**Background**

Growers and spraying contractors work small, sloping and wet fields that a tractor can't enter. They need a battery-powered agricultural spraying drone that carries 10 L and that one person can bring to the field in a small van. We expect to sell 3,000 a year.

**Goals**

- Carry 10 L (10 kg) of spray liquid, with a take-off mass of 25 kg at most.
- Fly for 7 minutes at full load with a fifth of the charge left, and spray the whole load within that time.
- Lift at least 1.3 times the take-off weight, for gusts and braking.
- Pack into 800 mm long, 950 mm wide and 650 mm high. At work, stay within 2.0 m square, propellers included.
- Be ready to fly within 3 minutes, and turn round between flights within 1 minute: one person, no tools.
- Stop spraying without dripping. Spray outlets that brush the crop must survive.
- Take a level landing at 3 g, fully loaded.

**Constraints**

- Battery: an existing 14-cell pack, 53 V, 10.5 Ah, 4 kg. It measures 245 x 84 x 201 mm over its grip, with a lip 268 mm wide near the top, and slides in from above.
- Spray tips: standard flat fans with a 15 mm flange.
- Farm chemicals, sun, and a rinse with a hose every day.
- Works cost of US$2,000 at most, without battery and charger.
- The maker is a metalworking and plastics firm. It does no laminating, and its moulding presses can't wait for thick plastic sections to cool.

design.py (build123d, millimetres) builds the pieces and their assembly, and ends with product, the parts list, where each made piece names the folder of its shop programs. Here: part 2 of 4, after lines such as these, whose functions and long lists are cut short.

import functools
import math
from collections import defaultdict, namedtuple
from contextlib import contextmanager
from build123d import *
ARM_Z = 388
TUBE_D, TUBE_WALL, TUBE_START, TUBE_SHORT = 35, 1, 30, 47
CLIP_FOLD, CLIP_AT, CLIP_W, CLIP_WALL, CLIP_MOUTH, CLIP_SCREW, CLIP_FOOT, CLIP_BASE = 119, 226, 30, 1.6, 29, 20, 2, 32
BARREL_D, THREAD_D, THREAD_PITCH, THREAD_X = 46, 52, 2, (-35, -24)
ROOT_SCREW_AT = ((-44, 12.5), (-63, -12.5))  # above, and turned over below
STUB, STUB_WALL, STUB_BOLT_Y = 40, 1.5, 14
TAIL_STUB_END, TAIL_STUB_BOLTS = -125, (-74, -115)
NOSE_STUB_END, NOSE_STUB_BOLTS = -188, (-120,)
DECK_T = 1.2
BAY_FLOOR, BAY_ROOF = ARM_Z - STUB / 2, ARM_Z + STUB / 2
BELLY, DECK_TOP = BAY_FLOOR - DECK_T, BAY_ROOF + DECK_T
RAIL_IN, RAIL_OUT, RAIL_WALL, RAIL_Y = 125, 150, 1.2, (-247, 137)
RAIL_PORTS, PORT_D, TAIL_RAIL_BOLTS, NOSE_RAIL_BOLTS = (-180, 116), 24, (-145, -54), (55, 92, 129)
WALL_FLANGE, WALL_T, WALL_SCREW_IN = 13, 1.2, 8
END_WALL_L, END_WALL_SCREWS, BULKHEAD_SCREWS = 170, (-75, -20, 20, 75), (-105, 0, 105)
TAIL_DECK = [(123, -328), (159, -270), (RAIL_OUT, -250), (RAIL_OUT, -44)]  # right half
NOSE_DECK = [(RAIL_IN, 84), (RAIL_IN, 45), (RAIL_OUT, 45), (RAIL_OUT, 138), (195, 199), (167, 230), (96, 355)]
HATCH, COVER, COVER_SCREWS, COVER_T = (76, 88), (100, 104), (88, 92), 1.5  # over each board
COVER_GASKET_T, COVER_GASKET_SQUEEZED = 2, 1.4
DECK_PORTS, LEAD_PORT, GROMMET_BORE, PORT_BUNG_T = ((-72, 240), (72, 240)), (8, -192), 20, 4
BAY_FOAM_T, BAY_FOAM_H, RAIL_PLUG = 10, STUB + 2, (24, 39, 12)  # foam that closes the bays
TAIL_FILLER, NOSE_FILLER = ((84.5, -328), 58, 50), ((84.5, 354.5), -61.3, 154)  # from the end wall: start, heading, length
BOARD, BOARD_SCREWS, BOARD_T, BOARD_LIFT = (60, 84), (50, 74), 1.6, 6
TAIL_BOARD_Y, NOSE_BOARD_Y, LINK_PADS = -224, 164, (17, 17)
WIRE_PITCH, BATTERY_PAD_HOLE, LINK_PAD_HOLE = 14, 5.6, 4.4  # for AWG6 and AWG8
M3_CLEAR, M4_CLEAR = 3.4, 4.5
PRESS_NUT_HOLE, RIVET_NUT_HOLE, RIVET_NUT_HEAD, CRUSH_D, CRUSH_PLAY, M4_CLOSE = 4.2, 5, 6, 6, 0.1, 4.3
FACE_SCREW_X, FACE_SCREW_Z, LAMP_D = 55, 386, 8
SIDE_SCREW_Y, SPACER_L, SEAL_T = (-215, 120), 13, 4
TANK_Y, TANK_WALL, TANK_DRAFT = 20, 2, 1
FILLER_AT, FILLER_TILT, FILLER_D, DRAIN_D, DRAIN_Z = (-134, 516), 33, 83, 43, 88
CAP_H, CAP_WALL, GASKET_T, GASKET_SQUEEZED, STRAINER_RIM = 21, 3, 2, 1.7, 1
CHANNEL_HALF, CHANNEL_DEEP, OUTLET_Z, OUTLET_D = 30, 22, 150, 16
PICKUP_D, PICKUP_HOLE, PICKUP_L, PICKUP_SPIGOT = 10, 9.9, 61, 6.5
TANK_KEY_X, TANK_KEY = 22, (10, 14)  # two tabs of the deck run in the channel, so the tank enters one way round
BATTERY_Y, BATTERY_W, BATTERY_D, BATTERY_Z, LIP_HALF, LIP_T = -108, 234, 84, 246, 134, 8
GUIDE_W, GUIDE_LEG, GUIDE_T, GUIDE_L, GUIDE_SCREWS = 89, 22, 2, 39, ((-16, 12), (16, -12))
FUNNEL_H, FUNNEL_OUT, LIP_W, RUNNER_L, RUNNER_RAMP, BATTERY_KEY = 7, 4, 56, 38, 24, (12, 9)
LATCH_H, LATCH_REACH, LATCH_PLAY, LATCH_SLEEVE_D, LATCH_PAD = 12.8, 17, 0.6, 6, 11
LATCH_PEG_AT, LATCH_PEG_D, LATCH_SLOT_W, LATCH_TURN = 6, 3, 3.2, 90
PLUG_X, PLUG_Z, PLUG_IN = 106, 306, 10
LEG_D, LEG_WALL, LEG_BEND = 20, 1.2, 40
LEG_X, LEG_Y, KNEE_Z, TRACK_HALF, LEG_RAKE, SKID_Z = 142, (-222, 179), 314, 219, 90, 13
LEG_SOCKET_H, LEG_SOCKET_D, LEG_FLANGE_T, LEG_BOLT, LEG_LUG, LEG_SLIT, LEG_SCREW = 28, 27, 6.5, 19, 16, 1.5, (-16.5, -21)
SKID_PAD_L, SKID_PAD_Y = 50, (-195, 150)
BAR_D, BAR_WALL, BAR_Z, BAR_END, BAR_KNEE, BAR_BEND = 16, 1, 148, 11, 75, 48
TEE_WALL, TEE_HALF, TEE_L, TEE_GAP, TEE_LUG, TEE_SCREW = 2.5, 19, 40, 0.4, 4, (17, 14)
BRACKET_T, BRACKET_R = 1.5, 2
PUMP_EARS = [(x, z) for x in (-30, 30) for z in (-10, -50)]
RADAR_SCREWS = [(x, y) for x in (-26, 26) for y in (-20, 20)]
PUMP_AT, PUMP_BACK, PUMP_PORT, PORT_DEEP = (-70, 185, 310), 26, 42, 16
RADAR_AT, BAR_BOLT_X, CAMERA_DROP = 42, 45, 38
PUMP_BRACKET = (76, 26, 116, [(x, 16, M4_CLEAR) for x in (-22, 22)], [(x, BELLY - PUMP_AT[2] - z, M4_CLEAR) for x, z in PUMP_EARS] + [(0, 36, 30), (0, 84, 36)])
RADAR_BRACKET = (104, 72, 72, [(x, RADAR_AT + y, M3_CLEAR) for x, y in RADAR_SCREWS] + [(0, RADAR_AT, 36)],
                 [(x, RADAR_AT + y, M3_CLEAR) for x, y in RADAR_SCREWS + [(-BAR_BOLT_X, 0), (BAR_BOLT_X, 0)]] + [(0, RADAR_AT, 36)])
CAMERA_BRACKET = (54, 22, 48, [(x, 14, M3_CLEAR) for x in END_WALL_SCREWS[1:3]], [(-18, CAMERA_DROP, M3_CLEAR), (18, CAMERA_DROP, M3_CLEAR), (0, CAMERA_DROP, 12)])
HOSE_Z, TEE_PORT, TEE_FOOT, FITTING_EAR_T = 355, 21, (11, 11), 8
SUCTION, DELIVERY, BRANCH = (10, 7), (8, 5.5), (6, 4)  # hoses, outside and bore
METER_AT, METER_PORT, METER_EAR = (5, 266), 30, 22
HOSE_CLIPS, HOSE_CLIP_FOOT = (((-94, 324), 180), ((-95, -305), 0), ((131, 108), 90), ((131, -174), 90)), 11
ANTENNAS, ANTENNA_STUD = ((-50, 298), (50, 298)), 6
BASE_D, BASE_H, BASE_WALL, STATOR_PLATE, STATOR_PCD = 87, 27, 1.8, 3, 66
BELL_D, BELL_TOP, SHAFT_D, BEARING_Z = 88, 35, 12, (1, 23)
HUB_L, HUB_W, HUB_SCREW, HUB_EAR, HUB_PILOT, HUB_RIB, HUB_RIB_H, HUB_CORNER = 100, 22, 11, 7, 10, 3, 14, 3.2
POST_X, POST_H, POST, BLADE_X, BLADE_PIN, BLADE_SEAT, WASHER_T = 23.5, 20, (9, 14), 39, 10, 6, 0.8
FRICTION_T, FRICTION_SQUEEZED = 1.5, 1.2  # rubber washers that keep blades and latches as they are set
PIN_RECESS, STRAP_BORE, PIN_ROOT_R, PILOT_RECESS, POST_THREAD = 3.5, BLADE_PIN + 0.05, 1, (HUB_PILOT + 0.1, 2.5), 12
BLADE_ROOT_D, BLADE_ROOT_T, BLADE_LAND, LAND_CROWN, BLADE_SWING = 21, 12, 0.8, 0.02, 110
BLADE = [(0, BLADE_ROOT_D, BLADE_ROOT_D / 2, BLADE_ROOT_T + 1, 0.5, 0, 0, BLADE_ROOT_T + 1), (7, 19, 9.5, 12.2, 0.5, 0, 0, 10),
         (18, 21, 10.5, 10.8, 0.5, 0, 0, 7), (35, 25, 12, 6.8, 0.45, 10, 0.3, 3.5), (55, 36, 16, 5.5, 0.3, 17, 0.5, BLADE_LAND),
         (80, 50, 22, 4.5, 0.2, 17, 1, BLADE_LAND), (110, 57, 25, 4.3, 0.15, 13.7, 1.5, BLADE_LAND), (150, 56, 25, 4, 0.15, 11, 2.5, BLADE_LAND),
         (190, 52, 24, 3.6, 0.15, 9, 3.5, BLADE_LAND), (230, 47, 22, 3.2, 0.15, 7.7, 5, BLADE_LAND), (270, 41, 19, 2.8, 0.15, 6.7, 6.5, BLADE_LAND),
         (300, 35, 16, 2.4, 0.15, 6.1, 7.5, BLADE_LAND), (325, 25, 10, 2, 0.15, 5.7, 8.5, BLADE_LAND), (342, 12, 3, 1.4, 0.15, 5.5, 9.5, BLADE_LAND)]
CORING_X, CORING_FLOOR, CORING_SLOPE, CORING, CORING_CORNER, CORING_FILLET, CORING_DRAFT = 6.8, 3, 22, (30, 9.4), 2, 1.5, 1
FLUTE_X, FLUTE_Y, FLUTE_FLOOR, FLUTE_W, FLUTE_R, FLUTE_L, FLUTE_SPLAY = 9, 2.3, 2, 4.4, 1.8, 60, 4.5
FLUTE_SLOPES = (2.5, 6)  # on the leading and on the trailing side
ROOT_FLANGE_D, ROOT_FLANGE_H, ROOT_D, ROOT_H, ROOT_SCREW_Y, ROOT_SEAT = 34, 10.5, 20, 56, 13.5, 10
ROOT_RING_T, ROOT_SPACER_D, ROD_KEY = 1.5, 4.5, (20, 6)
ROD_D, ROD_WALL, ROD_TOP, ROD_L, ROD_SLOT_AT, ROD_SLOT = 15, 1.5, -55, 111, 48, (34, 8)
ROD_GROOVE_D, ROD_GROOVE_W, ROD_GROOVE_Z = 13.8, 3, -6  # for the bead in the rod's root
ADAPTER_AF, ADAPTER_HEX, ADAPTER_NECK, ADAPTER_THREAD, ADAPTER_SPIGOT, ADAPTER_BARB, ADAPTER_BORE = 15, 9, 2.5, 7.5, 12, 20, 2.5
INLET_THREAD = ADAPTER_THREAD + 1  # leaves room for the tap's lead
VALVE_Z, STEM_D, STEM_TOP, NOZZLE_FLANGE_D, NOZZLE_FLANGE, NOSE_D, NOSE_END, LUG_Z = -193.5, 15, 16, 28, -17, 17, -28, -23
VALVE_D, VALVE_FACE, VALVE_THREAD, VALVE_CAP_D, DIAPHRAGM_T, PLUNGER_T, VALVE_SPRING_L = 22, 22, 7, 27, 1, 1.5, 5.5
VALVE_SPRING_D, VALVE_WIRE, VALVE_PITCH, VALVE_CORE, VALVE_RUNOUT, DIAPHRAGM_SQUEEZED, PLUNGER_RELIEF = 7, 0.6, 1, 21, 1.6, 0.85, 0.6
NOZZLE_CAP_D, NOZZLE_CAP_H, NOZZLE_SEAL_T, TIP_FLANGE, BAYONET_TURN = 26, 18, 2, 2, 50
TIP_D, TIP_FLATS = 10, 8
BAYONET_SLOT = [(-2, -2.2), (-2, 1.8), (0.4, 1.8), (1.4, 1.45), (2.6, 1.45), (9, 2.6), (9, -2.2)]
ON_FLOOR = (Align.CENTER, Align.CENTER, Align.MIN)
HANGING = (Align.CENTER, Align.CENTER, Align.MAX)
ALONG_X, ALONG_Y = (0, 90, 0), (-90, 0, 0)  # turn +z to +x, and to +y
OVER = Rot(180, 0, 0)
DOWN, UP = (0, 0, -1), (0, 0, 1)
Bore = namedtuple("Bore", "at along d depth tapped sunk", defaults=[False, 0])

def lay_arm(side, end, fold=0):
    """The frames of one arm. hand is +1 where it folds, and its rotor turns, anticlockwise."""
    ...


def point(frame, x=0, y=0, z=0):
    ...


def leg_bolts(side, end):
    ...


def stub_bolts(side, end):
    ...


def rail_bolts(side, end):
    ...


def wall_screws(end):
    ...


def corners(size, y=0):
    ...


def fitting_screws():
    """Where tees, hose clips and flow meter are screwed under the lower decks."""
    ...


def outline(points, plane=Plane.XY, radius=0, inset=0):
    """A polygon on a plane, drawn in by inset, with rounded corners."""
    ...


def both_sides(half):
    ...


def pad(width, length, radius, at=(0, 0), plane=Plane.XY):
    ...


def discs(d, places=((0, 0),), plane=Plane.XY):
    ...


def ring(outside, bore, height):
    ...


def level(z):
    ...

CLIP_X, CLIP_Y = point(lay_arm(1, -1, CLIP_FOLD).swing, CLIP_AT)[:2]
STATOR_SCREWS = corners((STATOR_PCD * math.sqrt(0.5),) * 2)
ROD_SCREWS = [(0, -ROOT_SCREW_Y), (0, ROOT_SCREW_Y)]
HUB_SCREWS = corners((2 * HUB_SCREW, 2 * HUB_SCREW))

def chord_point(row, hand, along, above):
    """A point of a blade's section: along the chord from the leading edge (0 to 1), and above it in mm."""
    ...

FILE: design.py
def aerofoil(row, hand):
    """The high edges of the neck are crowned, which gives them their draft."""
    x, chord, _, thick, below, _, _, land = row
    crown = LAND_CROWN * (land - BLADE_LAND) / chord
    fullness = ((crown, 0), (0.1, 0.6 + 0.3 * below), (0.33, 1), (0.66, 0.5 + below), (0.9, 1.5 * below), (1 - crown, 0))
    with BuildSketch(Plane.YZ.offset(x)) as sketch:
        with BuildLine():
            back = Spline([chord_point(row, hand, s, land / 2 + f * (thick - land) * (1 - below)) for s, f in fullness])
            face = Spline([chord_point(row, hand, s, -land / 2 - f * (thick - land) * below) for s, f in fullness])
            for edge in (0, 1):
                Spline(back @ edge, chord_point(row, hand, edge, 0), face @ edge)
        make_face()
    return sketch.sketch


def neck_coring(hand):
    """The pocket lies behind the bore, where the pull passes by on both sides. Its floor ramps into the middle rib, and the flutes run out in the blade's face."""
    with BuildPart() as coring:
        extrude(pad(*CORING, CORING_CORNER, (CORING_X + CORING[0] / 2, 0), level(CORING_FLOOR + 1)), -2 * BLADE_ROOT_T, taper=-CORING_DRAFT)
        split(bisect_by=Plane(Pos(CORING_X, 0, CORING_FLOOR) * Rot(0, CORING_SLOPE, 0)), keep=Keep.BOTTOM)
        fillet(coring.faces().sort_by(lambda face: face.normal_at().Z)[-1].edges(), CORING_FILLET)
        for side, slope in zip((hand, -hand), FLUTE_SLOPES):
            with BuildSketch(Plane.YZ.offset(FLUTE_X)) as flute:
                with Locations((side * FLUTE_Y, FLUTE_FLOOR)):
                    Trapezoid(FLUTE_W, BLADE_ROOT_T, 90 - CORING_DRAFT, align=(Align.CENTER, Align.MAX))
                fillet(flute.vertices().group_by(Axis.Y)[-1], FLUTE_R)
            extrude(amount=FLUTE_L, dir=Vector(1, 0, 0).rotate(Axis.Y, slope).rotate(Axis.Z, side * FLUTE_SPLAY))
    return coring.part


def blade(hand):
    """Half of a 30 x 9 inch folding propeller. The neck leaves the eye at its full thickness and tapers into the aerofoil without a step."""
    bore, half = BLADE_PIN / 2 + 0.1, BLADE_ROOT_T / 2
    with BuildPart() as piece:
        loft([aerofoil(row, hand) for row in BLADE])
        revolve(split(aerofoil(BLADE[0], hand), Plane.XZ, Keep.BOTTOM, mode=Mode.PRIVATE), Axis.Z, 180)
        for side in (-1, 1):
            extrude(discs(2 * BLADE_ROOT_D, plane=level(side * half)), side * half, mode=Mode.SUBTRACT)  # the washers' faces
        add(neck_coring(hand), mode=Mode.SUBTRACT)
        revolve(outline([(0, -half), (bore + 0.06, -half), (bore, 0), (bore + 0.06, half), (0, half)], Plane.YZ), mode=Mode.SUBTRACT)
    return piece.part


def make_ccw_blade():
    return blade(1)


def make_cw_blade():
    return blade(-1)


def make_blade_washer():
    return ring(BLADE_ROOT_D - 1, BLADE_PIN + 2 * PIN_ROOT_R, WASHER_T)


def make_friction_washer():
    return ring(BLADE_PIN + 5, BLADE_PIN + 0.3, FRICTION_T)


# ---------------------------------------------------------------- drop rods and nozzles

def make_rod_root():
    """Silicone, so that the rod gives way when it strikes the crop."""
    socket, grip = ROD_TOP + BASE_H, ROD_D / 2 - 0.2
    bead = [(r, socket + ROD_GROOVE_Z + z) for r, z in ((grip, 0), (ROD_GROOVE_D / 2, 0.8), (ROD_GROOVE_D / 2, ROD_GROOVE_W - 0.4), (grip, ROD_GROOVE_W))]
    with BuildPart() as root:
        revolve(outline([(5, 0), (ROOT_FLANGE_D / 2, 0), (ROOT_FLANGE_D / 2 - 1, -ROOT_FLANGE_H), (ROOT_D / 2 + 0.4, -ROOT_FLANGE_H), (ROOT_D / 2, -ROOT_H),
                         (grip, -ROOT_H), *bead, (grip, socket), (4.5, socket)], Plane.XZ))
        with Locations((0.9 - ROD_D / 2, 0, socket)):
            Box(3, ROD_KEY[1], ROD_KEY[0] - ROD_KEY[1] / 2, align=HANGING)  # keys the rod
        for _, y in ROD_SCREWS:
            extrude(pad(ROOT_SPACER_D, ROOT_SPACER_D + 6, 2.2, (0, y + math.copysign(3, y))), -ROOT_FLANGE_H, mode=Mode.SUBTRACT)
    return root.part


def make_root_ring():
    """Screwed down on two spacers, it holds the rod's root by the whole of its flange."""
    with BuildPart() as plate:
        add(ring(ROOT_FLANGE_D, ROOT_D + 0.8, ROOT_RING_T))
        extrude(discs(3.2, ROD_SCREWS), ROOT_RING_T, mode=Mode.SUBTRACT)
    return plate.part


def make_drop_rod():
    """The hose enters by the slot and runs down inside."""
    with BuildPart() as rod:
        with BuildSketch():
            Circle(ROD_D / 2)
            Circle(ROD_D / 2 - ROD_WALL, mode=Mode.SUBTRACT)
        extrude(amount=-ROD_L)
        add(Pos(0, 0, ROD_GROOVE_Z) * ring(ROD_D + 2, ROD_GROOVE_D, ROD_GROOVE_W), mode=Mode.SUBTRACT)
        with BuildSketch(Plane.YZ):
            with Locations((0, -ROD_SLOT_AT)):
                SlotOverall(*ROD_SLOT, rotation=90)
            SlotOverall(2 * ROD_KEY[0], ROD_KEY[1], rotation=90)
        extrude(amount=-ROD_D, mode=Mode.SUBTRACT)
    return rod.part


ADAPTER_END = -(ADAPTER_HEX + ADAPTER_NECK + ADAPTER_THREAD)
ADAPTER_UPPER = [(1.9, ADAPTER_BARB), (2.5, ADAPTER_BARB - 3), (2.5, ADAPTER_SPIGOT), (5.4, ADAPTER_SPIGOT), (ROD_D / 2 - ROD_WALL + 0.04, ADAPTER_SPIGOT - 1),
                 (ROD_D / 2 - ROD_WALL + 0.04, 0), (ADAPTER_AF / 2, 0), (9, -0.9)]
ADAPTER_LOWER = [(4.3, ADAPTER_END), (5, ADAPTER_END + 0.7), (5, ADAPTER_END + ADAPTER_THREAD), (4.3, ADAPTER_END + ADAPTER_THREAD), (4.3, -ADAPTER_HEX),
                 (ADAPTER_AF / 2, -ADAPTER_HEX), (9, 0.9 - ADAPTER_HEX)]
ADAPTER_GROOVES = ((4.2, 14), (11, 4))  # diameter and lower edge: behind the hose's barb, and under the ear clip


def make_nozzle_adapter():
    """A tail for 6 x 4 hose above, M10 x 1 below."""
    with BuildPart() as adapter:
        revolve(outline([(ADAPTER_BORE / 2, ADAPTER_BARB)] + ADAPTER_UPPER + ADAPTER_LOWER[::-1] + [(ADAPTER_BORE / 2, ADAPTER_END)], Plane.XZ))
        with BuildSketch():
            RegularPolygon(ADAPTER_AF / 2, 6, major_radius=False)
        extrude(amount=30, both=True, mode=Mode.INTERSECT)
        for d, z in ADAPTER_GROOVES:
            add(Pos(0, 0, z) * ring(ROD_D, d, ADAPTER_NECK), mode=Mode.SUBTRACT)
    return adapter.part


def make_adapter_seal():
    return ring(STEM_D - 1, 2 * ADAPTER_LOWER[0][0], ADAPTER_NECK + 0.5)


def nozzle_cores(tapped=False):
    """The three hollows of the nozzle body: inlet, valve chamber with its ports, and outlet"""
    with BuildPart() as inlet:
        revolve(outline([(0, STEM_TOP), (4.5, STEM_TOP), (4.4, 3.6), (0, 3.6)], Plane.XZ))
        if tapped:
            extrude(discs(10, plane=level(STEM_TOP)), -INLET_THREAD)  # M10 x 1
    with BuildPart() as outlet:
        revolve(outline([(0, 2), (4.3, 2), (4.9, NOSE_END), (0, NOSE_END)], Plane.XZ))
    with BuildPart() as chamber:
        revolve(outline([(VALVE_FACE, 3.4), (VALVE_FACE, 8.3), (7, 8), (7, 3.7)]), Axis.X)
        extrude(discs(3.6, plane=Plane.YZ.offset(VALVE_FACE)), 2 - VALVE_FACE, taper=0.7)
        extrude(discs(3, [(0, 5.8)], Plane.YZ.offset(9)), -7, taper=1)
        add([inlet.part, outlet.part], mode=Mode.SUBTRACT)
    return inlet.part, chamber.part, outlet.part


def make_nozzle_body(tapped=True):
    """Liquid fills the ring chamber, lifts the diaphragm at about 0.6 bar and leaves by the middle tube."""
    r, plain = STEM_D / 2, VALVE_CORE / 2 - 0.2
    with BuildPart() as body:
        revolve(outline([(0, STEM_TOP), (r, STEM_TOP), (r, NOZZLE_FLANGE + 3.5), (NOZZLE_FLANGE_D / 2, NOZZLE_FLANGE + 2.2), (NOZZLE_FLANGE_D / 2, NOZZLE_FLANGE + 0.3),
                         (NOSE_D / 2, NOZZLE_FLANGE), (NOSE_D / 2, NOSE_END + 0.6), (NOSE_D / 2 - 0.6, NOSE_END), (0, NOSE_END)], Plane.XZ))
        revolve(outline([(0, 0), (0, 6), (3.5, 6.5), (6, plain), (VALVE_FACE - 5.7, plain), (VALVE_FACE - 5, VALVE_D / 2), (VALVE_FACE - 1.3, VALVE_D / 2),
                         (VALVE_FACE - 0.6, plain), (VALVE_FACE, plain), (VALVE_FACE, 0)]), Axis.X)
        with Locations((-r + 1, 0, 6)):
            Cone(2.2, 1.7, 4, align=ON_FLOOR, rotation=(0, -90, 0))
        with Locations((0, 0, LUG_Z)):
            Cylinder(1.8, NOSE_D + 5, rotation=ALONG_Y)  # bayonet lugs
        add(nozzle_cores(tapped), mode=Mode.SUBTRACT)
    return body.part


def make_valve_cap(tapped=True):
    """Screws on M22 x 1. Its shoulder, at z = 0, clamps the diaphragm's rim."""
    r, roof, skirt = VALVE_CAP_D / 2, PLUNGER_T + VALVE_SPRING_L, -DIAPHRAGM_T - VALVE_THREAD
    with BuildPart() as cap:
        revolve(outline([(0, roof), (7.2, roof), (7.5, 0), (VALVE_CORE / 2 - 0.04, 0), (VALVE_CORE / 2 + 0.04, skirt), (r, skirt), (r - 0.3, 2), (9.6, 2.4), (9.2, roof + 2),
                         (0, roof + 2)], Plane.XZ))
        if tapped:
            extrude(discs(VALVE_D, plane=level(-VALVE_RUNOUT)), skirt, mode=Mode.SUBTRACT)
        with BuildSketch(level(skirt)):
            with PolarLocations(r, 6):
                Circle(1.6)
        extrude(amount=1.5 - skirt, taper=2)
        extrude(discs(1.5, plane=level(roof)), 2, mode=Mode.SUBTRACT)  # vents the spring's room
    return cap.part


def make_valve_diaphragm():
    with BuildPart() as diaphragm:
        Cylinder(VALVE_CORE / 2 - 0.2, DIAPHRAGM_T, align=ON_FLOOR)
    return diaphragm.part


def make_valve_plunger():
    with BuildPart() as plunger:
        revolve(outline([(0, 0), (4.8, 0), (6.9, PLUNGER_RELIEF), (6.8, PLUNGER_T), (2.5, PLUNGER_T), (2.3, PLUNGER_T + 1.5), (0, PLUNGER_T + 1.5)], Plane.XZ))
    return plunger.part


def make_valve_spring():
    """A coil, 9 long when free, that presses with 5 N. Drawn as its envelope"""
    return ring(VALVE_SPRING_D, VALVE_SPRING_D - 2 * VALVE_WIRE, VALVE_SPRING_L)


CAP_FLOOR = NOSE_END - NOZZLE_SEAL_T + 0.3 - TIP_FLANGE


def nozzle_cap_core():
    """The cap's hollow, with the two grooves by which the lugs enter"""
    top = NOZZLE_FLANGE - 0.2
    with BuildPart() as core:
        extrude(discs(NOSE_D + 0.7, plane=level(top)), CAP_FLOOR - top, taper=0.7)
        with BuildSketch(level(top)):
            Rectangle(4.4, NOSE_D + 6, rotation=-BAYONET_TURN)
        extrude(amount=LUG_Z - 2.2 - top, taper=0.7)
        with BuildSketch(level(CAP_FLOOR)):  # keys the tip by its flats
            Circle(TIP_D / 2 + 0.2)
            Rectangle(NOSE_D, TIP_FLATS + 0.3, mode=Mode.INTERSECT)
        extrude(amount=top - NOZZLE_CAP_H - CAP_FLOOR, taper=1)
    return core.part


def make_nozzle_cap():
    r, top = NOZZLE_CAP_D / 2, NOZZLE_FLANGE - 0.2
    low = top - NOZZLE_CAP_H
    with BuildPart() as cap:
        revolve(outline([(0, top), (r, top), (r, top - 10), (r - 1.2, top - 11), (r - 1.5, low + 1.5), (r - 4, low), (0, low)], Plane.XZ))
        for side in (-1, 1):
            extrude(outline([(side * x, z) for x, z in ((10, top - 4), (r, top - 4), (r + 2.5, top - 9), (r + 2.5, low - 3), (r - 1, low - 3), (10, low + 2))], Plane.XZ), 1.2, both=True)
            extrude(pad(2.4, 8, 0.8, (0, low + 4.6), Plane.XZ.offset(side * (r - 4))), side * 6.5, taper=2)
        add(nozzle_cap_core(), mode=Mode.SUBTRACT)
        for side in (-1, 1):
            extrude(outline([(side * x, LUG_Z + z) for x, z in BAYONET_SLOT], Plane.XZ, 0.8), r + 1, dir=(0, side, 0), mode=Mode.SUBTRACT)
    return cap.part


def make_nozzle_seal():
    return ring(NOSE_D - 0.5, 8, NOZZLE_SEAL_T)


# ---------------------------------------------------------------- landing gear

HOOP_Y, HOOP_HALF = sum(LEG_Y) / 2, (LEG_Y[1] - LEG_Y[0]) / 2
HOOP_LEG = [(LEG_X, HOOP_HALF, BELLY), (LEG_X, HOOP_HALF, KNEE_Z), (TRACK_HALF, HOOP_HALF + LEG_RAKE, SKID_Z)]
HOOP_PATH = [(x, -y, z) for x, y, z in HOOP_LEG] + HOOP_LEG[::-1]


def bar_clamp_frame(side):
    """On a nose leg at the crossbar: z up the leg, x inward and square to the hoop."""
    knee, foot = (Vector(side * x, y + HOOP_Y, z) for x, y, z in HOOP_LEG[1:])
    up = knee - foot
    return Plane(foot + up * ((BAR_Z - SKID_Z) / up.Z), x_dir=(-side * up.Z, 0, side * up.X), z_dir=up).location


BAR_PATH = [tuple(point(bar_clamp_frame(side), x)) for side, x in ((-1, BAR_END), (-1, BAR_KNEE), (1, BAR_KNEE), (1, BAR_END))]


def bent_tube(path, radius, d, wall):
    with BuildPart() as tube:
        with BuildLine() as centre:
            start = Vector(path[0])
            for before, corner, after in zip(*(map(Vector, path[k:]) for k in range(3))):
                into, out = (corner - before).normalized(), (after - corner).normalized()
                tangent = radius * math.tan(math.radians(into.get_angle(out)) / 2)
                Line(start, corner - into * tangent)
                start = corner + out * tangent
                TangentArc(corner - into * tangent, start, tangent=into)
            Line(start, path[-1])
        with BuildSketch(Plane(path[0], z_dir=Vector(path[1]) - Vector(path[0]))):
            Circle(d / 2)
            Circle(d / 2 - wall, mode=Mode.SUBTRACT)
        sweep(path=centre.wire())
    return tube.part


def make_landing_hoop():
    return bent_tube(HOOP_PATH, LEG_BEND, LEG_D, LEG_WALL)


def make_crossbar():
    with BuildPart() as bar:
        add(bent_tube(BAR_PATH, BAR_BEND, BAR_D, BAR_WALL))
        with Locations(*[(x, *BAR_PATH[1][1:]) for x in (-BAR_BOLT_X, BAR_BOLT_X)]):
            Cylinder(M3_CLEAR / 2, 2 * BAR_D, rotation=ALONG_Y, mode=Mode.SUBTRACT)
    return bar.part


def make_crossbar_clamp():
    """Half of a tee: the leg lies along y, the bar along x, the joint face toward -z."""
    screws = [(TEE_SCREW[0], side * TEE_SCREW[1]) for side in (-1, 1)]
    with BuildPart() as half:
        revolve(outline([(0, -TEE_HALF - 1), (LEG_D / 2 + TEE_WALL, -TEE_HALF), (LEG_D / 2 + TEE_WALL, TEE_HALF), (0, TEE_HALF + 1)]), Axis.Y)
        revolve(outline([(0, 0), (0, BAR_D / 2 + TEE_WALL), (TEE_L, BAR_D / 2 + TEE_WALL), (TEE_L + 1, 0)]), Axis.X)
        extrude(pad(16, 2 * TEE_HALF - 1, 4, (TEE_SCREW[0] - 3.5, 0)), TEE_LUG, taper=2)
        split(bisect_by=level(TEE_GAP))
        Cylinder(LEG_D / 2, 3 * TEE_HALF, rotation=ALONG_Y, mode=Mode.SUBTRACT)
        Cylinder(BAR_D / 2, 2 * TEE_L, rotation=ALONG_X, align=ON_FLOOR, mode=Mode.SUBTRACT)
        extrude(discs(M3_CLEAR, screws), TEE_LUG, mode=Mode.SUBTRACT)
    return half.part


def make_leg_socket(machined=True):
    """A flanged, slit collar that hangs from z = 0."""
    x, z = LEG_SCREW
    with BuildPart() as socket:
        extrude(outline([(-7, -LEG_BOLT - 6), (7, -LEG_BOLT - 6), (15.5, 0), (7, LEG_BOLT + 6), (-7, LEG_BOLT + 6), (-15.5, 0)], radius=5), -LEG_FLANGE_T, taper=2)
        extrude(discs(LEG_SOCKET_D), -LEG_SOCKET_H, taper=1.2)
        extrude(pad(14, LEG_LUG, 2, (x + 2, 0)), -LEG_SOCKET_H, taper=1.2)
        extrude(pad(12, 5.6, 1.5, (x - 2.6, 0)), -LEG_SOCKET_H, taper=1.8, mode=Mode.SUBTRACT)
        extrude(discs(M4_CLEAR + 0.4, [(0, -LEG_BOLT), (0, LEG_BOLT)]), -LEG_FLANGE_T, taper=3, mode=Mode.SUBTRACT)
        extrude(discs(LEG_D if machined else LEG_D - 0.6), -LEG_SOCKET_H, taper=0 if machined else 1.8, mode=Mode.SUBTRACT)
        if machined:
            with Locations((x, 0, 0)):
                Box(20, LEG_SLIT, LEG_SOCKET_H, align=HANGING, mode=Mode.SUBTRACT)
            extrude(discs(4, [(x, z)], Plane.XZ), LEG_LUG, mode=Mode.SUBTRACT)  # M4
            extrude(discs(M4_CLEAR, [(x, z)], Plane.XZ), -LEG_LUG, mode=Mode.SUBTRACT)
            extrude(discs(8, [(x, z)], Plane.XZ.offset(1 - LEG_LUG / 2)), -LEG_LUG, mode=Mode.SUBTRACT)
    return socket.part


def make_skid_pad():
    """A rubber profile that is pushed onto the skid from below and bonded. The skid's centre is the origin."""
    with BuildPart() as shoe:
        with BuildSketch():
            Circle(SKID_Z)
            with Locations((0, -SKID_Z / 2)):
                RectangleRounded(20, SKID_Z, 2)
            Circle(LEG_D / 2 + 0.04, mode=Mode.SUBTRACT)
            Polygon((-5, 0), (5, 0), (8, 15), (-8, 15), align=None, mode=Mode.SUBTRACT)
        extrude(amount=SKID_PAD_L / 2, both=True)
    return shoe.part


# ---------------------------------------------------------------- centre frame

BATTERY_BAY = (2 * RAIL_IN, GUIDE_W + 3)
PUMP = Pos(*PUMP_AT) * Rot(0, 0, 90)
PUMP_MOUNT = PUMP * Pos(0, PUMP_BACK + BRACKET_T, BELLY - PUMP_AT[2]) * OVER


def root_screws(arm):
    """The seats of the screws in a root knuckle; at the tail the inner pair goes through the decks."""
    return [arm.root * turn * Pos(*at, STUB / 2 + DECK_T * (inner and arm.end < 0)) for inner, at in enumerate(ROOT_SCREW_AT) for turn in (OVER, HERE)]


def latch_frame(side):
    return Pos(side * LEG_X, BATTERY_Y) * Rot(0, 0, 90 - 90 * side)


def deck_holes(end, upper):
    """The round holes of one deck, by diameter."""
    board_y = TAIL_BOARD_Y if end < 0 else NOSE_BOARD_Y
    bolts = [at for side in (-1, 1) for at in leg_bolts(side, end) + stub_bolts(side, end) + rail_bolts(side, end)]
    if end < 0:
        bolts += [tuple(point(frame)[:2]) for side in (-1, 1) for frame in (latch_frame(side), root_screws(lay_arm(side, end))[2 + upper])]
    if upper:
        return {M3_CLEAR: wall_screws(end), PRESS_NUT_HOLE: corners(COVER_SCREWS, board_y), M4_CLEAR: bolts}
    holes = {M3_CLEAR: wall_screws(end) + corners(BOARD_SCREWS, board_y), PRESS_NUT_HOLE: [at for at in fitting_screws() if at[1] * end > 0], M4_CLEAR: bolts}
    if end > 0:
        bolts += [tuple(point(PUMP_MOUNT, x, y)[:2]) for x, y, _ in PUMP_BRACKET[3]]
        holes[ANTENNA_STUD + 0.5] = ANTENNAS
    return holes


def latch_slot():
    """Its ends stop the latch's peg, shut and open."""
    with BuildSketch() as slot:
        with BuildLine(mode=Mode.PRIVATE) as path:
            CenterArc((0, 0), LATCH_PEG_AT, 180, LATCH_TURN)
        SlotArc(path.wire(), LATCH_SLOT_W)
    return slot.sketch


def deck(end, upper):
    with BuildPart() as plate:
        with BuildSketch():
            add(outline(both_sides(TAIL_DECK if end < 0 else NOSE_DECK), radius=3))
            if end < 0:
                add(pad(*BATTERY_BAY, 1, (0, BATTERY_Y)), mode=Mode.SUBTRACT)
                if upper:
                    add(pad(BATTERY_KEY[0], 2 * BATTERY_KEY[1], 3, (0, BATTERY_Y + BATTERY_BAY[1] / 2)))  # stops a battery that is the wrong way round
                    add([latch_frame(side) * latch_slot() for side in (-1, 1)], mode=Mode.SUBTRACT)
            else:
                add(discs(PORT_D, DECK_PORTS), mode=Mode.SUBTRACT)
                if not upper:
                    add([pad(TANK_KEY[0], 2 * TANK_KEY[1], 4, (x, NOSE_DECK[0][1])) for x in (-TANK_KEY_X, TANK_KEY_X)])
            if upper:
                add(pad(*HATCH, 8, (0, TAIL_BOARD_Y if end < 0 else NOSE_BOARD_Y)), mode=Mode.SUBTRACT)
            elif end < 0:
                add(discs(PORT_D, [LEAD_PORT]), mode=Mode.SUBTRACT)
            for d, places in deck_holes(end, upper).items():
                add(discs(d, places), mode=Mode.SUBTRACT)
        extrude(amount=DECK_T)
    return plate.part


def make_tail_lower_deck():
    return deck(-1, False)


def make_tail_upper_deck():
    return deck(-1, True)


def make_nose_lower_deck():
    return deck(1, False)


def make_nose_upper_deck():
    return deck(1, True)


def drilled_length(section, length, holes):
    """A length of stock with the holes of its drilling jig."""
    with BuildPart() as piece:
        extrude(section, length)
        for hole in holes:
            extrude(discs(hole.d, plane=Plane(hole.at, z_dir=hole.along)), hole.depth, mode=Mode.SUBTRACT)
            if hole.sunk:
                with Locations(Plane(hole.at, z_dir=hole.along)):
                    Cone(hole.sunk / 2, hole.sunk / 2 - 1, 1, align=ON_FLOOR, mode=Mode.SUBTRACT)
    return piece.part


def box_section(plane, width, height, wall):
    with BuildSketch(plane) as section:
        RectangleRounded(width, height, wall)
        Rectangle(width - 2 * wall, height - 2 * wall, mode=Mode.SUBTRACT)
    return section.sketch


def channel_corners(width, leg, wall):
    return both_sides([(width / 2, 0), (width / 2, leg), (width / 2 - wall, leg), (width / 2 - wall, wall)])


def rail_nuts(side):
    """Holes for the rivet nuts of battery guide, canopy posts and arm clip."""
    places = [((side * RAIL_IN, BATTERY_Y + side * y, ARM_Z + z), side) for y, z in GUIDE_SCREWS]
    places += [((side * RAIL_OUT, y, FACE_SCREW_Z), -side) for y in SIDE_SCREW_Y]
    places += [((side * RAIL_OUT, CLIP_Y + y, ARM_Z), -side) for y in (-CLIP_SCREW, CLIP_SCREW)]
    return [Bore(at, (toward, 0, 0), RIVET_NUT_HOLE, 3, sunk=RIVET_NUT_HEAD) for at, toward in places]


def rail_sleeves(side):
    return sorted(leg_bolts(side, -1) + rail_bolts(side, -1) + rail_bolts(side, 1) + [(side * LEG_X, BATTERY_Y)])


def rail_holes(side):
    holes = [Bore((x, y, BAY_ROOF), DOWN, M4_CLOSE, STUB) for x, y in rail_sleeves(side)]
    return holes + [Bore((side * RAIL_IN, y, ARM_Z), (side, 0, 0), PORT_D, 3) for y in RAIL_PORTS] + rail_nuts(side)


def rail(side):
    end = Plane((side * (RAIL_IN + RAIL_OUT) / 2, RAIL_Y[0], ARM_Z), x_dir=(1, 0, 0), z_dir=(0, 1, 0))
    return drilled_length(box_section(end, RAIL_OUT - RAIL_IN, STUB, RAIL_WALL), RAIL_Y[1] - RAIL_Y[0], rail_holes(side))


def make_left_rail():
    return rail(-1)


def make_right_rail():
    return rail(1)


def root_tube_bolts(end):
    """In a right-hand tube; turned over, it serves on the left."""
    back = lay_arm(1, end).root.inverse()
    return sorted(point(back, x, y)[:2] for x, y in stub_bolts(1, end) + (leg_bolts(1, end) if end > 0 else []))


def root_tube_holes(end):
    holes = [Bore((*at, STUB / 2), DOWN, M4_CLOSE, STUB) for at in root_tube_bolts(end)]
    return holes + [Bore((x, side * y, side * STUB / 2), (0, 0, -side), M4_CLEAR, 3) for x, y in ROOT_SCREW_AT for side in (-1, 1)]


def crush_sleeve(wall):
    """Stands between a tube's walls, so that the bolt clamps decks and walls together."""
    return ring(CRUSH_D, M4_CLOSE, STUB - 2 * wall - CRUSH_PLAY)


def root_tube(end):
    start = TAIL_STUB_END if end < 0 else NOSE_STUB_END
    return drilled_length(box_section(Plane.YZ.offset(start), STUB, STUB, STUB_WALL), THREAD_X[0] - start, root_tube_holes(end))


def make_tail_root_tube():
    return root_tube(-1)


def make_nose_root_tube():
    return root_tube(1)


def flange_holes(xs):
    return [Bore((x, WALL_SCREW_IN, side * STUB / 2), (0, 0, -side), PRESS_NUT_HOLE, 3) for x in xs for side in (-1, 1)]


END_WALL_NUTS = flange_holes(END_WALL_SCREWS) + [Bore((x, 0, FACE_SCREW_Z - ARM_Z), (0, 1, 0), PRESS_NUT_HOLE, 3) for x in (-FACE_SCREW_X, FACE_SCREW_X)]
END_WALL_HOLES = END_WALL_NUTS + [Bore((0, 0, FACE_SCREW_Z - ARM_Z), (0, 1, 0), LAMP_D, 3)]
BULKHEAD_HOLES, BULKHEAD_L = flange_holes(BULKHEAD_SCREWS), 2 * RAIL_IN - 0.4
WALL_SECTION = [(y, z) for z, y in channel_corners(STUB, WALL_FLANGE, WALL_T)][::-1]
GUIDE_TOP = DECK_TOP - ARM_Z + 0.3


def make_end_wall():
    return drilled_length(outline(WALL_SECTION, Plane.YZ.offset(-END_WALL_L / 2)), END_WALL_L, END_WALL_HOLES)


def make_bulkhead():
    return drilled_length(outline(WALL_SECTION, Plane.YZ.offset(-BULKHEAD_L / 2)), BULKHEAD_L, BULKHEAD_HOLES)


def guide_form(inset):
    """The guide as a solid, drawn in by inset: a channel whose top flares into a 30 degree funnel above the deck."""
    def section(z, out):
        half = GUIDE_W / 2 - inset + out
        return outline(both_sides([(half, inset - out), (half + 0.4, GUIDE_LEG)]), level(z))

    with BuildPart() as form:
        loft([section(-GUIDE_L / 2, 0), section(GUIDE_TOP, 0), section(GUIDE_TOP + FUNNEL_H, FUNNEL_OUT)], ruled=True)
    return form.part


def make_battery_guide():
    low, high = -GUIDE_L / 2, GUIDE_TOP + FUNNEL_H
    with BuildPart() as guide:
        add(guide_form(0))
        add(guide_form(GUIDE_T), mode=Mode.SUBTRACT)
        extrude(outline([(-FUNNEL_OUT, low + 0.5), (GUIDE_LEG, low), (GUIDE_LEG, high), (-FUNNEL_OUT, high - 0.5)], Plane.YZ), GUIDE_W, both=True, mode=Mode.INTERSECT)
        extrude(pad(LIP_W + 2, 20, 1, (0, GUIDE_TOP + 9), Plane.XZ.offset(-GUIDE_T - 1)), 10, taper=-1, mode=Mode.SUBTRACT)  # for the battery's lip
        extrude(discs(M3_CLEAR, GUIDE_SCREWS, Plane.XZ), -GUIDE_T, mode=Mode.SUBTRACT)
    return guide.part


def foam_block(length, height, thickness):
    with BuildPart() as block:
        extrude(pad(length, height, 1), thickness)
    return block.part


def make_tail_bay_filler():
    return foam_block(TAIL_FILLER[2], BAY_FOAM_H, BAY_FOAM_T)


def make_nose_bay_filler():
    return foam_block(NOSE_FILLER[2], BAY_FOAM_H, BAY_FOAM_T)

def make_rail_plug():
    return foam_block(*RAIL_PLUG)


def make_battery_latch():
    """A turn button: its finger lies over the battery's lip. The square washer clicks between its two ridges, and its peg runs in a slot of the deck."""
    with BuildPart() as latch:
        with BuildSketch(level(LATCH_H)):
            SlotOverall(2 * LATCH_REACH, 12)
        extrude(amount=LIP_T + LATCH_PLAY - LATCH_H, taper=2)
        extrude(discs(11, plane=level(LATCH_H)), -LATCH_H, taper=1)
        extrude(discs(LATCH_PEG_D, [(-LATCH_PEG_AT, 0)], level(0.1 - DECK_T)), LATCH_H, taper=-0.6)
        for side in (-1, 1):
            extrude(pad(1.6, 6, 0.7, (side * (LATCH_PAD / 2 + 0.8), 0), level(LATCH_H)), 0.4, taper=40)
        extrude(discs(LATCH_SLEEVE_D + 0.5, plane=level(LATCH_H)), -LATCH_H, taper=0.6, mode=Mode.SUBTRACT)
    return latch.part


def make_latch_washer():
    with BuildPart() as washer:
        extrude(pad(LATCH_PAD, LATCH_PAD, 1.5), FRICTION_T)
        extrude(discs(LATCH_SLEEVE_D), FRICTION_T, mode=Mode.SUBTRACT)
    return washer.part


def make_cover_gasket():
    with BuildPart() as gasket:
        extrude(pad(*COVER, 6), COVER_GASKET_T)
        extrude(pad(*HATCH, 8), COVER_GASKET_T, mode=Mode.SUBTRACT)
        extrude(discs(M3_CLEAR, corners(COVER_SCREWS)), COVER_GASKET_T, mode=Mode.SUBTRACT)
    return gasket.part


def make_board_cover():
    with BuildPart() as cover:
        extrude(pad(*COVER, 6), COVER_T)
        extrude(discs(M3_CLEAR, corners(COVER_SCREWS)), COVER_T, mode=Mode.SUBTRACT)
    return cover.part


def angle_bracket(width, base, upright, base_holes, upright_holes):
    """One bend: the base lies on z = 0 toward +y, the upright on y = 0."""
    t = BRACKET_T
    with BuildPart() as bracket:
        with BuildSketch(Plane.YZ) as section:
            Polygon((0, 0), (base, 0), (base, t), (t, t), (t, upright), (0, upright), align=None)
            fillet(section.vertices().sort_by_distance((t, t))[0], BRACKET_R)
            fillet(section.vertices().sort_by_distance((0, 0))[0], BRACKET_R + t)
        extrude(amount=width / 2, both=True)
        fillet(bracket.edges().filter_by(Axis.Z).group_by(Axis.Y)[-1] + bracket.edges().filter_by(Axis.Y).group_by(Axis.Z)[-1], 3)
        for x, y, d in base_holes:
            extrude(discs(d, [(x, y)]), t, mode=Mode.SUBTRACT)
        for x, z, d in upright_holes:
            extrude(discs(d, [(x, z)], Plane.XZ), -t, mode=Mode.SUBTRACT)
    return bracket.part


def make_pump_bracket():
    return angle_bracket(*PUMP_BRACKET)


def make_radar_bracket():
    return angle_bracket(*RADAR_BRACKET)


def make_camera_bracket():
    return angle_bracket(*CAMERA_BRACKET)


def power_board():
    with BuildPart() as board:
        extrude(pad(*BOARD, 3), BOARD_T)
        extrude(discs(3.2, corners(BOARD_SCREWS)), BOARD_T, mode=Mode.SUBTRACT)
    return board.part


def make_tail_power_board():
    """With plated holes for the battery lead and the link."""
    with BuildPart() as board:
        add(power_board())
        for d, (x, y) in ((BATTERY_PAD_HOLE, (LEAD_PORT[0], LEAD_PORT[1] - TAIL_BOARD_Y)), (LINK_PAD_HOLE, LINK_PADS)):
            extrude(discs(d, [(x + side * WIRE_PITCH / 2, y) for side in (-1, 1)]), BOARD_T, mode=Mode.SUBTRACT)
    return board.part


def make_nose_power_board():
    return power_board()


# ---------------------------------------------------------------- bought drive: 8118 outrunner with its controller

STATOR_Z, STATOR_L, STATOR_D, SLOTS, MAGNETS, CORE_BORE = 8, 18, 81, 36, 40, 54
LEAD_EXIT = (-20, 0, -11)


def make_motor_carrier():
    low, high = BEARING_Z[0] + 6, BEARING_Z[1]
    with BuildPart() as carrier:
        revolve(outline([(12, -STATOR_PLATE), (41, -STATOR_PLATE), (41.4, 0), (38, 0), (38, 3), (29, 3), (29, 0), (14.5, 0), (14.5, 15), (25, 15), (25, STATOR_Z),
                         (CORE_BORE / 2, STATOR_Z), (CORE_BORE / 2, STATOR_Z + STATOR_L), (25, STATOR_Z + STATOR_L), (25, 18), (14.5, 18), (14.5, high + 6),
                         (12, high + 6), (12, high), (10.5, high), (10.5, low), (12, low)], Plane.XZ))
        extrude(pad(12, TUBE_D - 4.4, 0.5, (6.7 - TUBE_SHORT, 0)), -1.5)  # covers the way of the lead
        extrude(discs(3, STATOR_SCREWS), STATOR_PLATE, both=True, mode=Mode.SUBTRACT)
    return carrier.part


def make_motor_stator():
    with BuildPart() as core:
        with BuildSketch(level(STATOR_Z)):
            Circle(CORE_BORE / 2 + 3)
            with PolarLocations(STATOR_D / 2 - 6.1, SLOTS):
                Rectangle(12, 2.6)
            Circle(CORE_BORE / 2, mode=Mode.SUBTRACT)
        extrude(amount=STATOR_L)
    return core.part


def make_motor_winding():
    with BuildPart() as winding:
        revolve(outline([(30.2, STATOR_Z - 3), (39, STATOR_Z - 3), (39, STATOR_Z + STATOR_L + 3), (30.2, STATOR_Z + STATOR_L + 3)], Plane.XZ))
        with BuildSketch(level(STATOR_Z)):
            with PolarLocations(STATOR_D / 2 - 6.1, SLOTS):
                Rectangle(12, 2.6)
        extrude(amount=STATOR_L, mode=Mode.SUBTRACT)
    return winding.part


def make_motor_bell():
    """With the 12 mm shaft. Propeller face: four M3 on a 31 mm circle round a 10 mm pilot."""
    r, shaft, top = BELL_D / 2, SHAFT_D / 2, BEARING_Z[1] + 6
    with BuildPart() as bell:
        revolve(outline([(0, BELL_TOP + 2), (HUB_PILOT / 2 - 0.5, BELL_TOP + 2), (HUB_PILOT / 2, BELL_TOP + 1.5), (HUB_PILOT / 2, BELL_TOP), (r - 7, BELL_TOP), (r, BELL_TOP - 1.5),
                         (r, BELL_TOP - 4), (r - 0.7, BELL_TOP - 4), (r - 0.7, BELL_TOP - 6), (r, BELL_TOP - 6), (r, 1.2), (r - 1.3, 1.2), (r - 1.3, BELL_TOP - 3),
                         (20, BELL_TOP - 2), (19, BELL_TOP - 5), (7.5, BELL_TOP - 5), (7.5, top), (shaft, top), (shaft, BEARING_Z[0]), (7.5, BEARING_Z[0]),
                         (7.5, BEARING_Z[0] - 2), (0, BEARING_Z[0] - 2)], Plane.XZ))
        extrude(discs(3, HUB_SCREWS, level(BELL_TOP)), -5, mode=Mode.SUBTRACT)
    return bell.part


def make_motor_magnets():
    with BuildPart() as magnets:
        with BuildSketch(level(STATOR_Z)):
            Circle(BELL_D / 2 - 1.3)
            Circle(STATOR_D / 2 + 0.3, mode=Mode.SUBTRACT)
            with PolarLocations(STATOR_D / 2, MAGNETS):
                Rectangle(3.2, 1.2, mode=Mode.SUBTRACT)
        extrude(amount=STATOR_L)
    return magnets.part


def make_speed_controller():
    """Board, six MOSFETs on two heat spreaders, two capacitors, three phase posts and the gland of its lead."""
    floor = BASE_WALL - BASE_H
    with BuildPart() as unit:
        extrude(pad(38, 34, 3, (1, 0), level(floor + 8)), 1.6)
        for x in (-10, 12):
            extrude(pad(11, 34, 1, (x, 0), level(floor)), 5.7)
            with Locations(*[(x, y, floor + 5.7) for y in (-11.5, 0, 11.5)]):
                Box(10, 10, 2.3, align=ON_FLOOR)
        with Locations((0, -11, floor + 14.2), (0, 11, floor + 14.2)):
            Cylinder(5, 22, rotation=ALONG_X)
        extrude(discs(4, [(17, y) for y in (-9, 0, 9)], level(floor + 9)), -STATOR_PLATE - floor - 9)
        with Locations((LEAD_EXIT[0] + 3, 0, LEAD_EXIT[2])):
            Box(6, 16, 10)
    return unit.part


# ---------------------------------------------------------------- other bought units

def make_battery():
    half = BATTERY_W / 2
    with BuildPart() as pack:
        extrude(pad(BATTERY_W, BATTERY_D, 5, plane=level(BATTERY_Z)), DECK_TOP + 14 - BATTERY_Z)
        chamfer(pack.edges().group_by(Axis.Z)[0], 2)
        extrude(outline(both_sides([(half - 26, BATTERY_Z), (half - 29, BATTERY_Z + 5)]), Plane.XZ), BATTERY_D, both=True, mode=Mode.SUBTRACT)
        with Locations(*[(x, y, BATTERY_Z) for x, y in corners((BATTERY_W - 32, BATTERY_D))]):
            Box(1, 1.2, 48, align=ON_FLOOR, mode=Mode.SUBTRACT)  # seams of the end caps
        across = 2 * (RAIL_IN - GUIDE_T) - 1
        for y in (-1, 1):  # runners that ramp out of the case
            loft([pad(width, 16, 1.5, (0, y * (BATTERY_D / 2 - 8.1)), level(DECK_TOP - down))
                  for width, down in ((across, 0), (across, RUNNER_L), (BATTERY_W - 8, RUNNER_L + RUNNER_RAMP))], ruled=True)
        extrude(pad(BATTERY_KEY[0] + 14, 12, 1, (0, BATTERY_D / 2), level(BATTERY_Z)), 300, mode=Mode.SUBTRACT)  # keyway
        extrude(pad(2 * LIP_HALF, LIP_W, 4, plane=level(DECK_TOP)), LIP_T)
        grip = [(54, 14), (66, 14), (58, 38), (-58, 38), (-66, 14), (-54, 14), (-50, 31), (50, 31)]
        extrude(outline([(x, DECK_TOP + z) for x, z in grip], Plane.XZ), 9, both=True)
        extrude(discs(12, [(88, 0)], level(DECK_TOP + 14)), 1.5)  # power button
        extrude(pad(12.4, 22.4, 2, (PLUG_X - 4, PLUG_Z), Plane.XZ.offset(BATTERY_D / 2)), -PLUG_IN - 0.5, mode=Mode.SUBTRACT)
    return pack.part


def make_battery_plug():
    """An angled plug. The socket's mouth is y = 0."""
    with BuildPart() as plug:
        extrude(pad(27, 28, 2, (7.5, 0), Plane.XZ), 24)
        chamfer(plug.edges().group_by(Axis.Y)[0], 1)
        extrude(pad(12.2, 22.2, 2, (-4, 0), Plane.XZ), -PLUG_IN)
        with Locations((-2, -24, 0), (2, -24, 0)):
            Box(1, 1.6, 30, mode=Mode.SUBTRACT)
        with Locations((9, -24, 3), (16, -24, 3)):
            Box(3, 5, 8, mode=Mode.SUBTRACT)
    return plug.part


def make_plug_boot():
    with BuildPart() as boot:
        loft([pad(w, h, 3, (-13, 0), Plane.YZ.offset(x)) for x, w, h in ((-6, 21, 27), (-22, 20, 26), (-31, 16, 22))], ruled=True)
    return boot.part


def make_pump():
    """Diaphragm head with push-in ports along x, 10 in and 8 out, and its bypass valve on top, on a brushless motor; the foot is toward +y."""
    with BuildPart() as pump:
        extrude(pad(44, 44, 8, plane=level(16)), -48)
        extrude(discs(44, plane=level(-32)), -52)
        extrude(pad(72, 52, 5, (0, -30), Plane.XZ.offset(-PUMP_BACK)), 5)
        extrude(discs(4, PUMP_EARS, Plane.XZ.offset(-PUMP_BACK)), 5, mode=Mode.SUBTRACT)
        extrude(discs(5.5, [(0, 12), (-11, -6), (11, -6), (-11, -26), (11, -26)], Plane.XZ.offset(22)), 2)
        extrude(discs(14, plane=level(16)), 7)
        for side, (tube, _) in ((-1, SUCTION), (1, DELIVERY)):
            mouth = Plane.YZ.offset(side * PUMP_PORT)
            extrude(discs(tube + 5, plane=mouth), -side * 3)
            extrude(discs(tube + 7, plane=mouth.offset(-side * 3)), -side * 18)
            extrude(discs(tube, plane=mouth), -side * PORT_DEEP, mode=Mode.SUBTRACT)
        Cylinder(2.75, 2 * PUMP_PORT, rotation=ALONG_X, mode=Mode.SUBTRACT)
        revolve(outline([(0, -14), (11, -14), (11, -26), (3.03, -26), (3.03, -40), (12.5, -40), (12.5, -70), (3.03, -70), (3.03, -84), (0, -84)], Plane.XZ), mode=Mode.SUBTRACT)
    return pump.part


def make_pump_rotor():
    with BuildPart() as rotor:
        revolve(outline([(0, -16), (3, -16), (3, -40.1), (12, -40.1), (12, -69.9), (3, -69.9), (3, -83), (0, -83)], Plane.XZ))
        extrude(discs(18, [(1, 0)], level(-17)), -6)
    return rotor.part


def make_flow_meter():
    with BuildPart() as meter:
        extrude(discs(34, plane=level(BELLY - HOSE_Z)), -24)
        extrude(pad(10, 2 * METER_EAR + 9, 4, plane=level(BELLY - HOSE_Z)), -FITTING_EAR_T)
        revolve(outline(both_sides([(METER_PORT, 0), (METER_PORT, 6), (20, 6.5)])), Axis.X)
        Cylinder(2.5, 2 * METER_PORT, rotation=ALONG_X, mode=Mode.SUBTRACT)
        Cylinder(13, 10, mode=Mode.SUBTRACT)
        extrude(discs(M3_CLEAR, [(0, -METER_EAR), (0, METER_EAR)], level(BELLY - HOSE_Z)), -FITTING_EAR_T, mode=Mode.SUBTRACT)
    return meter.part


def make_hose_tee():
    with BuildPart() as tee:
        for turn in (0, 90, 180):
            with Locations(Rot(0, 0, turn) * Rot(*ALONG_X)):
                Cylinder(7 - (turn == 90) * 0.2, TEE_PORT - 3, align=ON_FLOOR)
                Cylinder(6, TEE_PORT, align=ON_FLOOR)
        extrude(discs(10, [TEE_FOOT]), BELLY - HOSE_Z)
        extrude(discs(M3_CLEAR, [TEE_FOOT]), BELLY - HOSE_Z, mode=Mode.SUBTRACT)
        Cylinder(3, 2 * TEE_PORT, rotation=ALONG_X, mode=Mode.SUBTRACT)
        Cylinder(2.8, TEE_PORT, rotation=ALONG_Y, align=ON_FLOOR, mode=Mode.SUBTRACT)
    return tee.part


def make_hose_clip():
    with BuildPart() as clip:
        Cylinder(5.5, 8, rotation=ALONG_X)
        extrude(pad(7, HOSE_CLIP_FOOT + 7, 3, (0, HOSE_CLIP_FOOT / 2), level(BELLY - HOSE_Z)), -FITTING_EAR_T)
        Cylinder(4, 8, rotation=ALONG_X, mode=Mode.SUBTRACT)
        extrude(discs(M3_CLEAR, [(0, HOSE_CLIP_FOOT)]), BELLY - HOSE_Z, mode=Mode.SUBTRACT)
    return clip.part


REDUCER_L, REDUCER_D, COLLET_L, REDUCER_DROP, REDUCER_BACK, HANGER_W = 26, 13, 7, 40, 112, 8


def make_hose_reducer():
    with BuildPart() as reducer:
        revolve(outline([(-REDUCER_L / 2, 2.5), (-REDUCER_L / 2, 5.5), (1 - REDUCER_L / 2, REDUCER_D / 2), (REDUCER_L / 2 - 5, REDUCER_D / 2), (REDUCER_L / 2, 5.5), (REDUCER_L / 2, 2)]), Axis.X)
    return reducer.part


def make_reducer_collet():
    with BuildPart() as collet:
        revolve(outline([(0, 2), (0, 5), (3, 5), (3, 6.2), (COLLET_L - 1, 6.2), (COLLET_L, 5), (COLLET_L, 2)]), Axis.X)
    return collet.part


def make_hose_hanger():
    """A soft figure of eight: one eye grips the arm, the other the reducer."""
    with BuildPart() as hanger:
        with BuildSketch():
            Circle(TUBE_D / 2 + 2)
            with Locations((0, -REDUCER_DROP / 2 - 5)):
                Rectangle(3, REDUCER_DROP / 2)
            Circle(TUBE_D / 2 - 0.4, mode=Mode.SUBTRACT)
            with Locations((0, -REDUCER_DROP)):
                Circle(REDUCER_D / 2 + 2)
                Circle(REDUCER_D / 2 - 0.2, mode=Mode.SUBTRACT)
        extrude(amount=HANGER_W)
    return hanger.part


def make_tank_coupling():
    """A valved socket, M16 x 1.5. Its sealing flange lies on z = 0."""
    with BuildPart() as socket:
        with BuildSketch():
            RegularPolygon(11, 6, major_radius=False)
        extrude(amount=4)
        extrude(discs(18), 15)
        extrude(discs(OUTLET_D), -9)
        Cylinder(3.5, 40, mode=Mode.SUBTRACT)
        extrude(discs(11.1, plane=level(15)), -10.5, mode=Mode.SUBTRACT)
    return socket.part


def make_pickup_strainer():
    """A notched bell on a stem, standing on z = 0: it is held between the boss and the drain cap."""
    r, shoulder = PICKUP_D / 2, PICKUP_L - PICKUP_SPIGOT
    with BuildPart() as pickup:
        revolve(outline([(14, 0), (15, 0), (15, 7), (r + 1, 14), (r + 1, shoulder), (r, shoulder), (r, PICKUP_L - 1), (r - 0.5, PICKUP_L), (r - 1.3, PICKUP_L), (r - 1.3, 14),
                         (14, 6.3)], Plane.XZ))
        with PolarLocations(15, 4):
            Box(8, 12, 3, align=ON_FLOOR, mode=Mode.SUBTRACT)
    return pickup.part


def make_coupling_elbow():
    with BuildPart() as elbow:
        revolve(outline([(0, -10), (5, -10), (5.5, -9), (5.5, 0), (8, 0), (8, 16), (6, 18), (0, 18)], Plane.XZ))
        with Locations((0, 0, 9)):
            Cylinder(6.5, 20, rotation=ALONG_Y, align=ON_FLOOR)
            Cylinder(3.2, 20, rotation=ALONG_Y, align=ON_FLOOR, mode=Mode.SUBTRACT)
        extrude(discs(7, plane=level(13)), -23, mode=Mode.SUBTRACT)
    return elbow.part


def make_vent_valve():
    with BuildPart() as valve:
        revolve(outline([(0, -1.5), (3, -1.5), (4, 0), (3, 0), (3, CAP_WALL), (8, CAP_WALL), (7, CAP_WALL + 2), (0, CAP_WALL + 3)], Plane.XZ))
        extrude(discs(2, plane=level(CAP_WALL)), 4, mode=Mode.SUBTRACT)  # air inlet
        extrude(outline([(-2, -1.5), (-0.4, -6), (0.4, -6), (2, -1.5)], Plane.XZ), 2, both=True)  # the bill
    return valve.part


def make_strainer():
    r = FILLER_D / 2 - TANK_WALL
    with BuildPart() as basket:
        revolve(outline([(FILLER_D / 2, 0), (FILLER_D / 2, STRAINER_RIM), (r - 3, STRAINER_RIM), (r - 12, -29), (0, -29), (0, -30), (r - 11, -30), (r - 3, -5), (r - 0.5, -5), (r - 0.5, 0)], Plane.XZ))
    return basket.part


def make_spray_tip():
    """ISO 8169 flange, 15 across, and flats 8 apart along the fan."""
    r = TIP_D / 2
    with BuildPart() as tip:
        revolve(outline([(3, TIP_FLANGE), (7.5, TIP_FLANGE), (7.5, 0), (r, 0), (r, -7), (3, -10), (0.5, -10), (0.5, -8), (3, -5)], Plane.XZ))
        with Locations(*[(side * (TIP_FLATS / 2 + 1), 0, 0) for side in (-1, 1)]):
            Box(2, TIP_D, 10, align=HANGING, mode=Mode.SUBTRACT)
        extrude(outline([(-1.4, -10.1), (1.4, -10.1), (0, -8.2)], Plane.XZ), 6, both=True, mode=Mode.SUBTRACT)
    return tip.part


def make_ear_clip():
    with BuildPart() as clip:
        with BuildSketch():
            for grow, mode in ((0.7, Mode.ADD), (0, Mode.SUBTRACT)):
                Circle(ROD_D / 2 + grow, mode=mode)
                with Locations((ROD_D / 2 + 1.5, 0)):
                    Rectangle(8 + 2 * grow, 2.5 + 2 * grow, mode=mode)
        extrude(amount=7)
    return clip.part


def make_grommet(panel):
    r = GROMMET_BORE / 2
    with BuildPart() as grommet:
        revolve(outline([(r, -0.5), (r + 1, -1.5), (14, -1.5), (14, 0), (PORT_D / 2, 0), (PORT_D / 2, panel), (14, panel), (14, panel + 1.5), (r + 1, panel + 1.5), (r, panel + 0.5)], Plane.XZ))
    return grommet.part


# Avionics on the nose deck: centre, size, and sockets (x, y, heading of the mouth, pins)
Module = namedtuple("Module", "at size sockets")
FOAM_T, SOCKET_Z = 3, 8
CONTROLLER = Module((0, 262), (72, 54, 16), {"tail": (-36, -2, 180, 6), "pump": (-36, 14, 180, 3), "power": (-18, -27, -90, 8), "radio": (18, -27, -90, 6),
                                              "nose": (36, -6, 0, 3), "meter": (36, 6, 0, 3), "radar": (36, 18, 0, 4), "satellite": (-20, 27, 90, 6)})
POWER_MODULE = Module((-88, 165), (40, 54, 14), {"out": (20, 10, 0, 8)})
RECEIVER = Module((88, 160), (46, 54, 14), {"out": (-23, 12, 180, 6), "camera": (-14, 27, 90, 4)})
GNSS_AT, GNSS_D = (28, 322), 46


def cased_module(module):
    with BuildPart() as case:
        extrude(pad(*module.size[:2], 3), module.size[2])
        chamfer(case.edges().group_by(Axis.Z)[-1], 1)
        for x, y, heading, pins in module.sockets.values():
            with Locations(Pos(x, y, SOCKET_Z) * Rot(0, 0, heading)):
                Box(7, 1.25 * pins + 2, 4.6, mode=Mode.SUBTRACT)  # JST GH
    return case.part


def make_damping_pad():
    with BuildPart() as foam:
        extrude(pad(30, 34, 3), FOAM_T)
    return foam.part


def make_satellite_antenna():
    with BuildPart() as puck:
        Cylinder(GNSS_D / 2, 14, align=ON_FLOOR)
        fillet(puck.edges().group_by(Axis.Z)[-1], 5)
    return puck.part


def make_radio_antenna():
    with BuildPart() as stick:
        revolve(outline([(0, 8), (ANTENNA_STUD / 2, 8), (ANTENNA_STUD / 2, 0), (5, 0), (5, -22), (4, -26), (3.5, -92), (2, -94), (0, -94)], Plane.XZ))
    return stick.part


def make_status_lamp():
    """Bonded into an 8 mm hole from behind; the wall's face is z = 0."""
    with BuildPart() as lamp:
        revolve(outline([(0, 0), (1.5, -0.2), (2.5, -1), (3, -1), (3, 0), (LAMP_D / 2 - 0.05, 0), (LAMP_D / 2 - 0.05, -WALL_T), (6, -WALL_T), (6, -12), (0, -12)], Plane.XZ))
    return lamp.part


def make_radar():
    with BuildPart() as radar:
        extrude(pad(68, 58, 6), 16)
        chamfer(radar.edges().group_by(Axis.Z)[-1], 2)
        extrude(pad(56, 46, 4, plane=level(16)), 0.8)
        extrude(discs(3, RADAR_SCREWS), 7.5, mode=Mode.SUBTRACT)
    return radar.part


def make_camera():
    with BuildPart() as camera:
        extrude(pad(76, 30, 12), 24)
        chamfer(camera.edges().group_by(Axis.Z)[-1], 2)
        extrude(discs(17, [(-24, 0), (24, 0)], level(24)), -2, mode=Mode.SUBTRACT)
        extrude(discs(15, plane=level(24)), 4)
        extrude(discs(3, [(-18, 0), (18, 0)]), 7.5, mode=Mode.SUBTRACT)
    return camera.part


# ---------------------------------------------------------------- standard parts

def cap_screw(d, length):
    head, key = {3: (5.5, 2.5), 4: (7, 3)}[d]
    with BuildPart() as screw:
        revolve(outline([(0, -length), (0.38 * d, -length), (d / 2, 0.12 * d - length), (d / 2, 0), (head / 2, 0), (head / 2, 0.9 * d), (0.45 * head, d), (0, d)], Plane.XZ))
        with BuildSketch(level(d)):
            RegularPolygon(key / 2, 6, major_radius=False)
        extrude(amount=-0.55 * d, mode=Mode.SUBTRACT)
    return screw.part
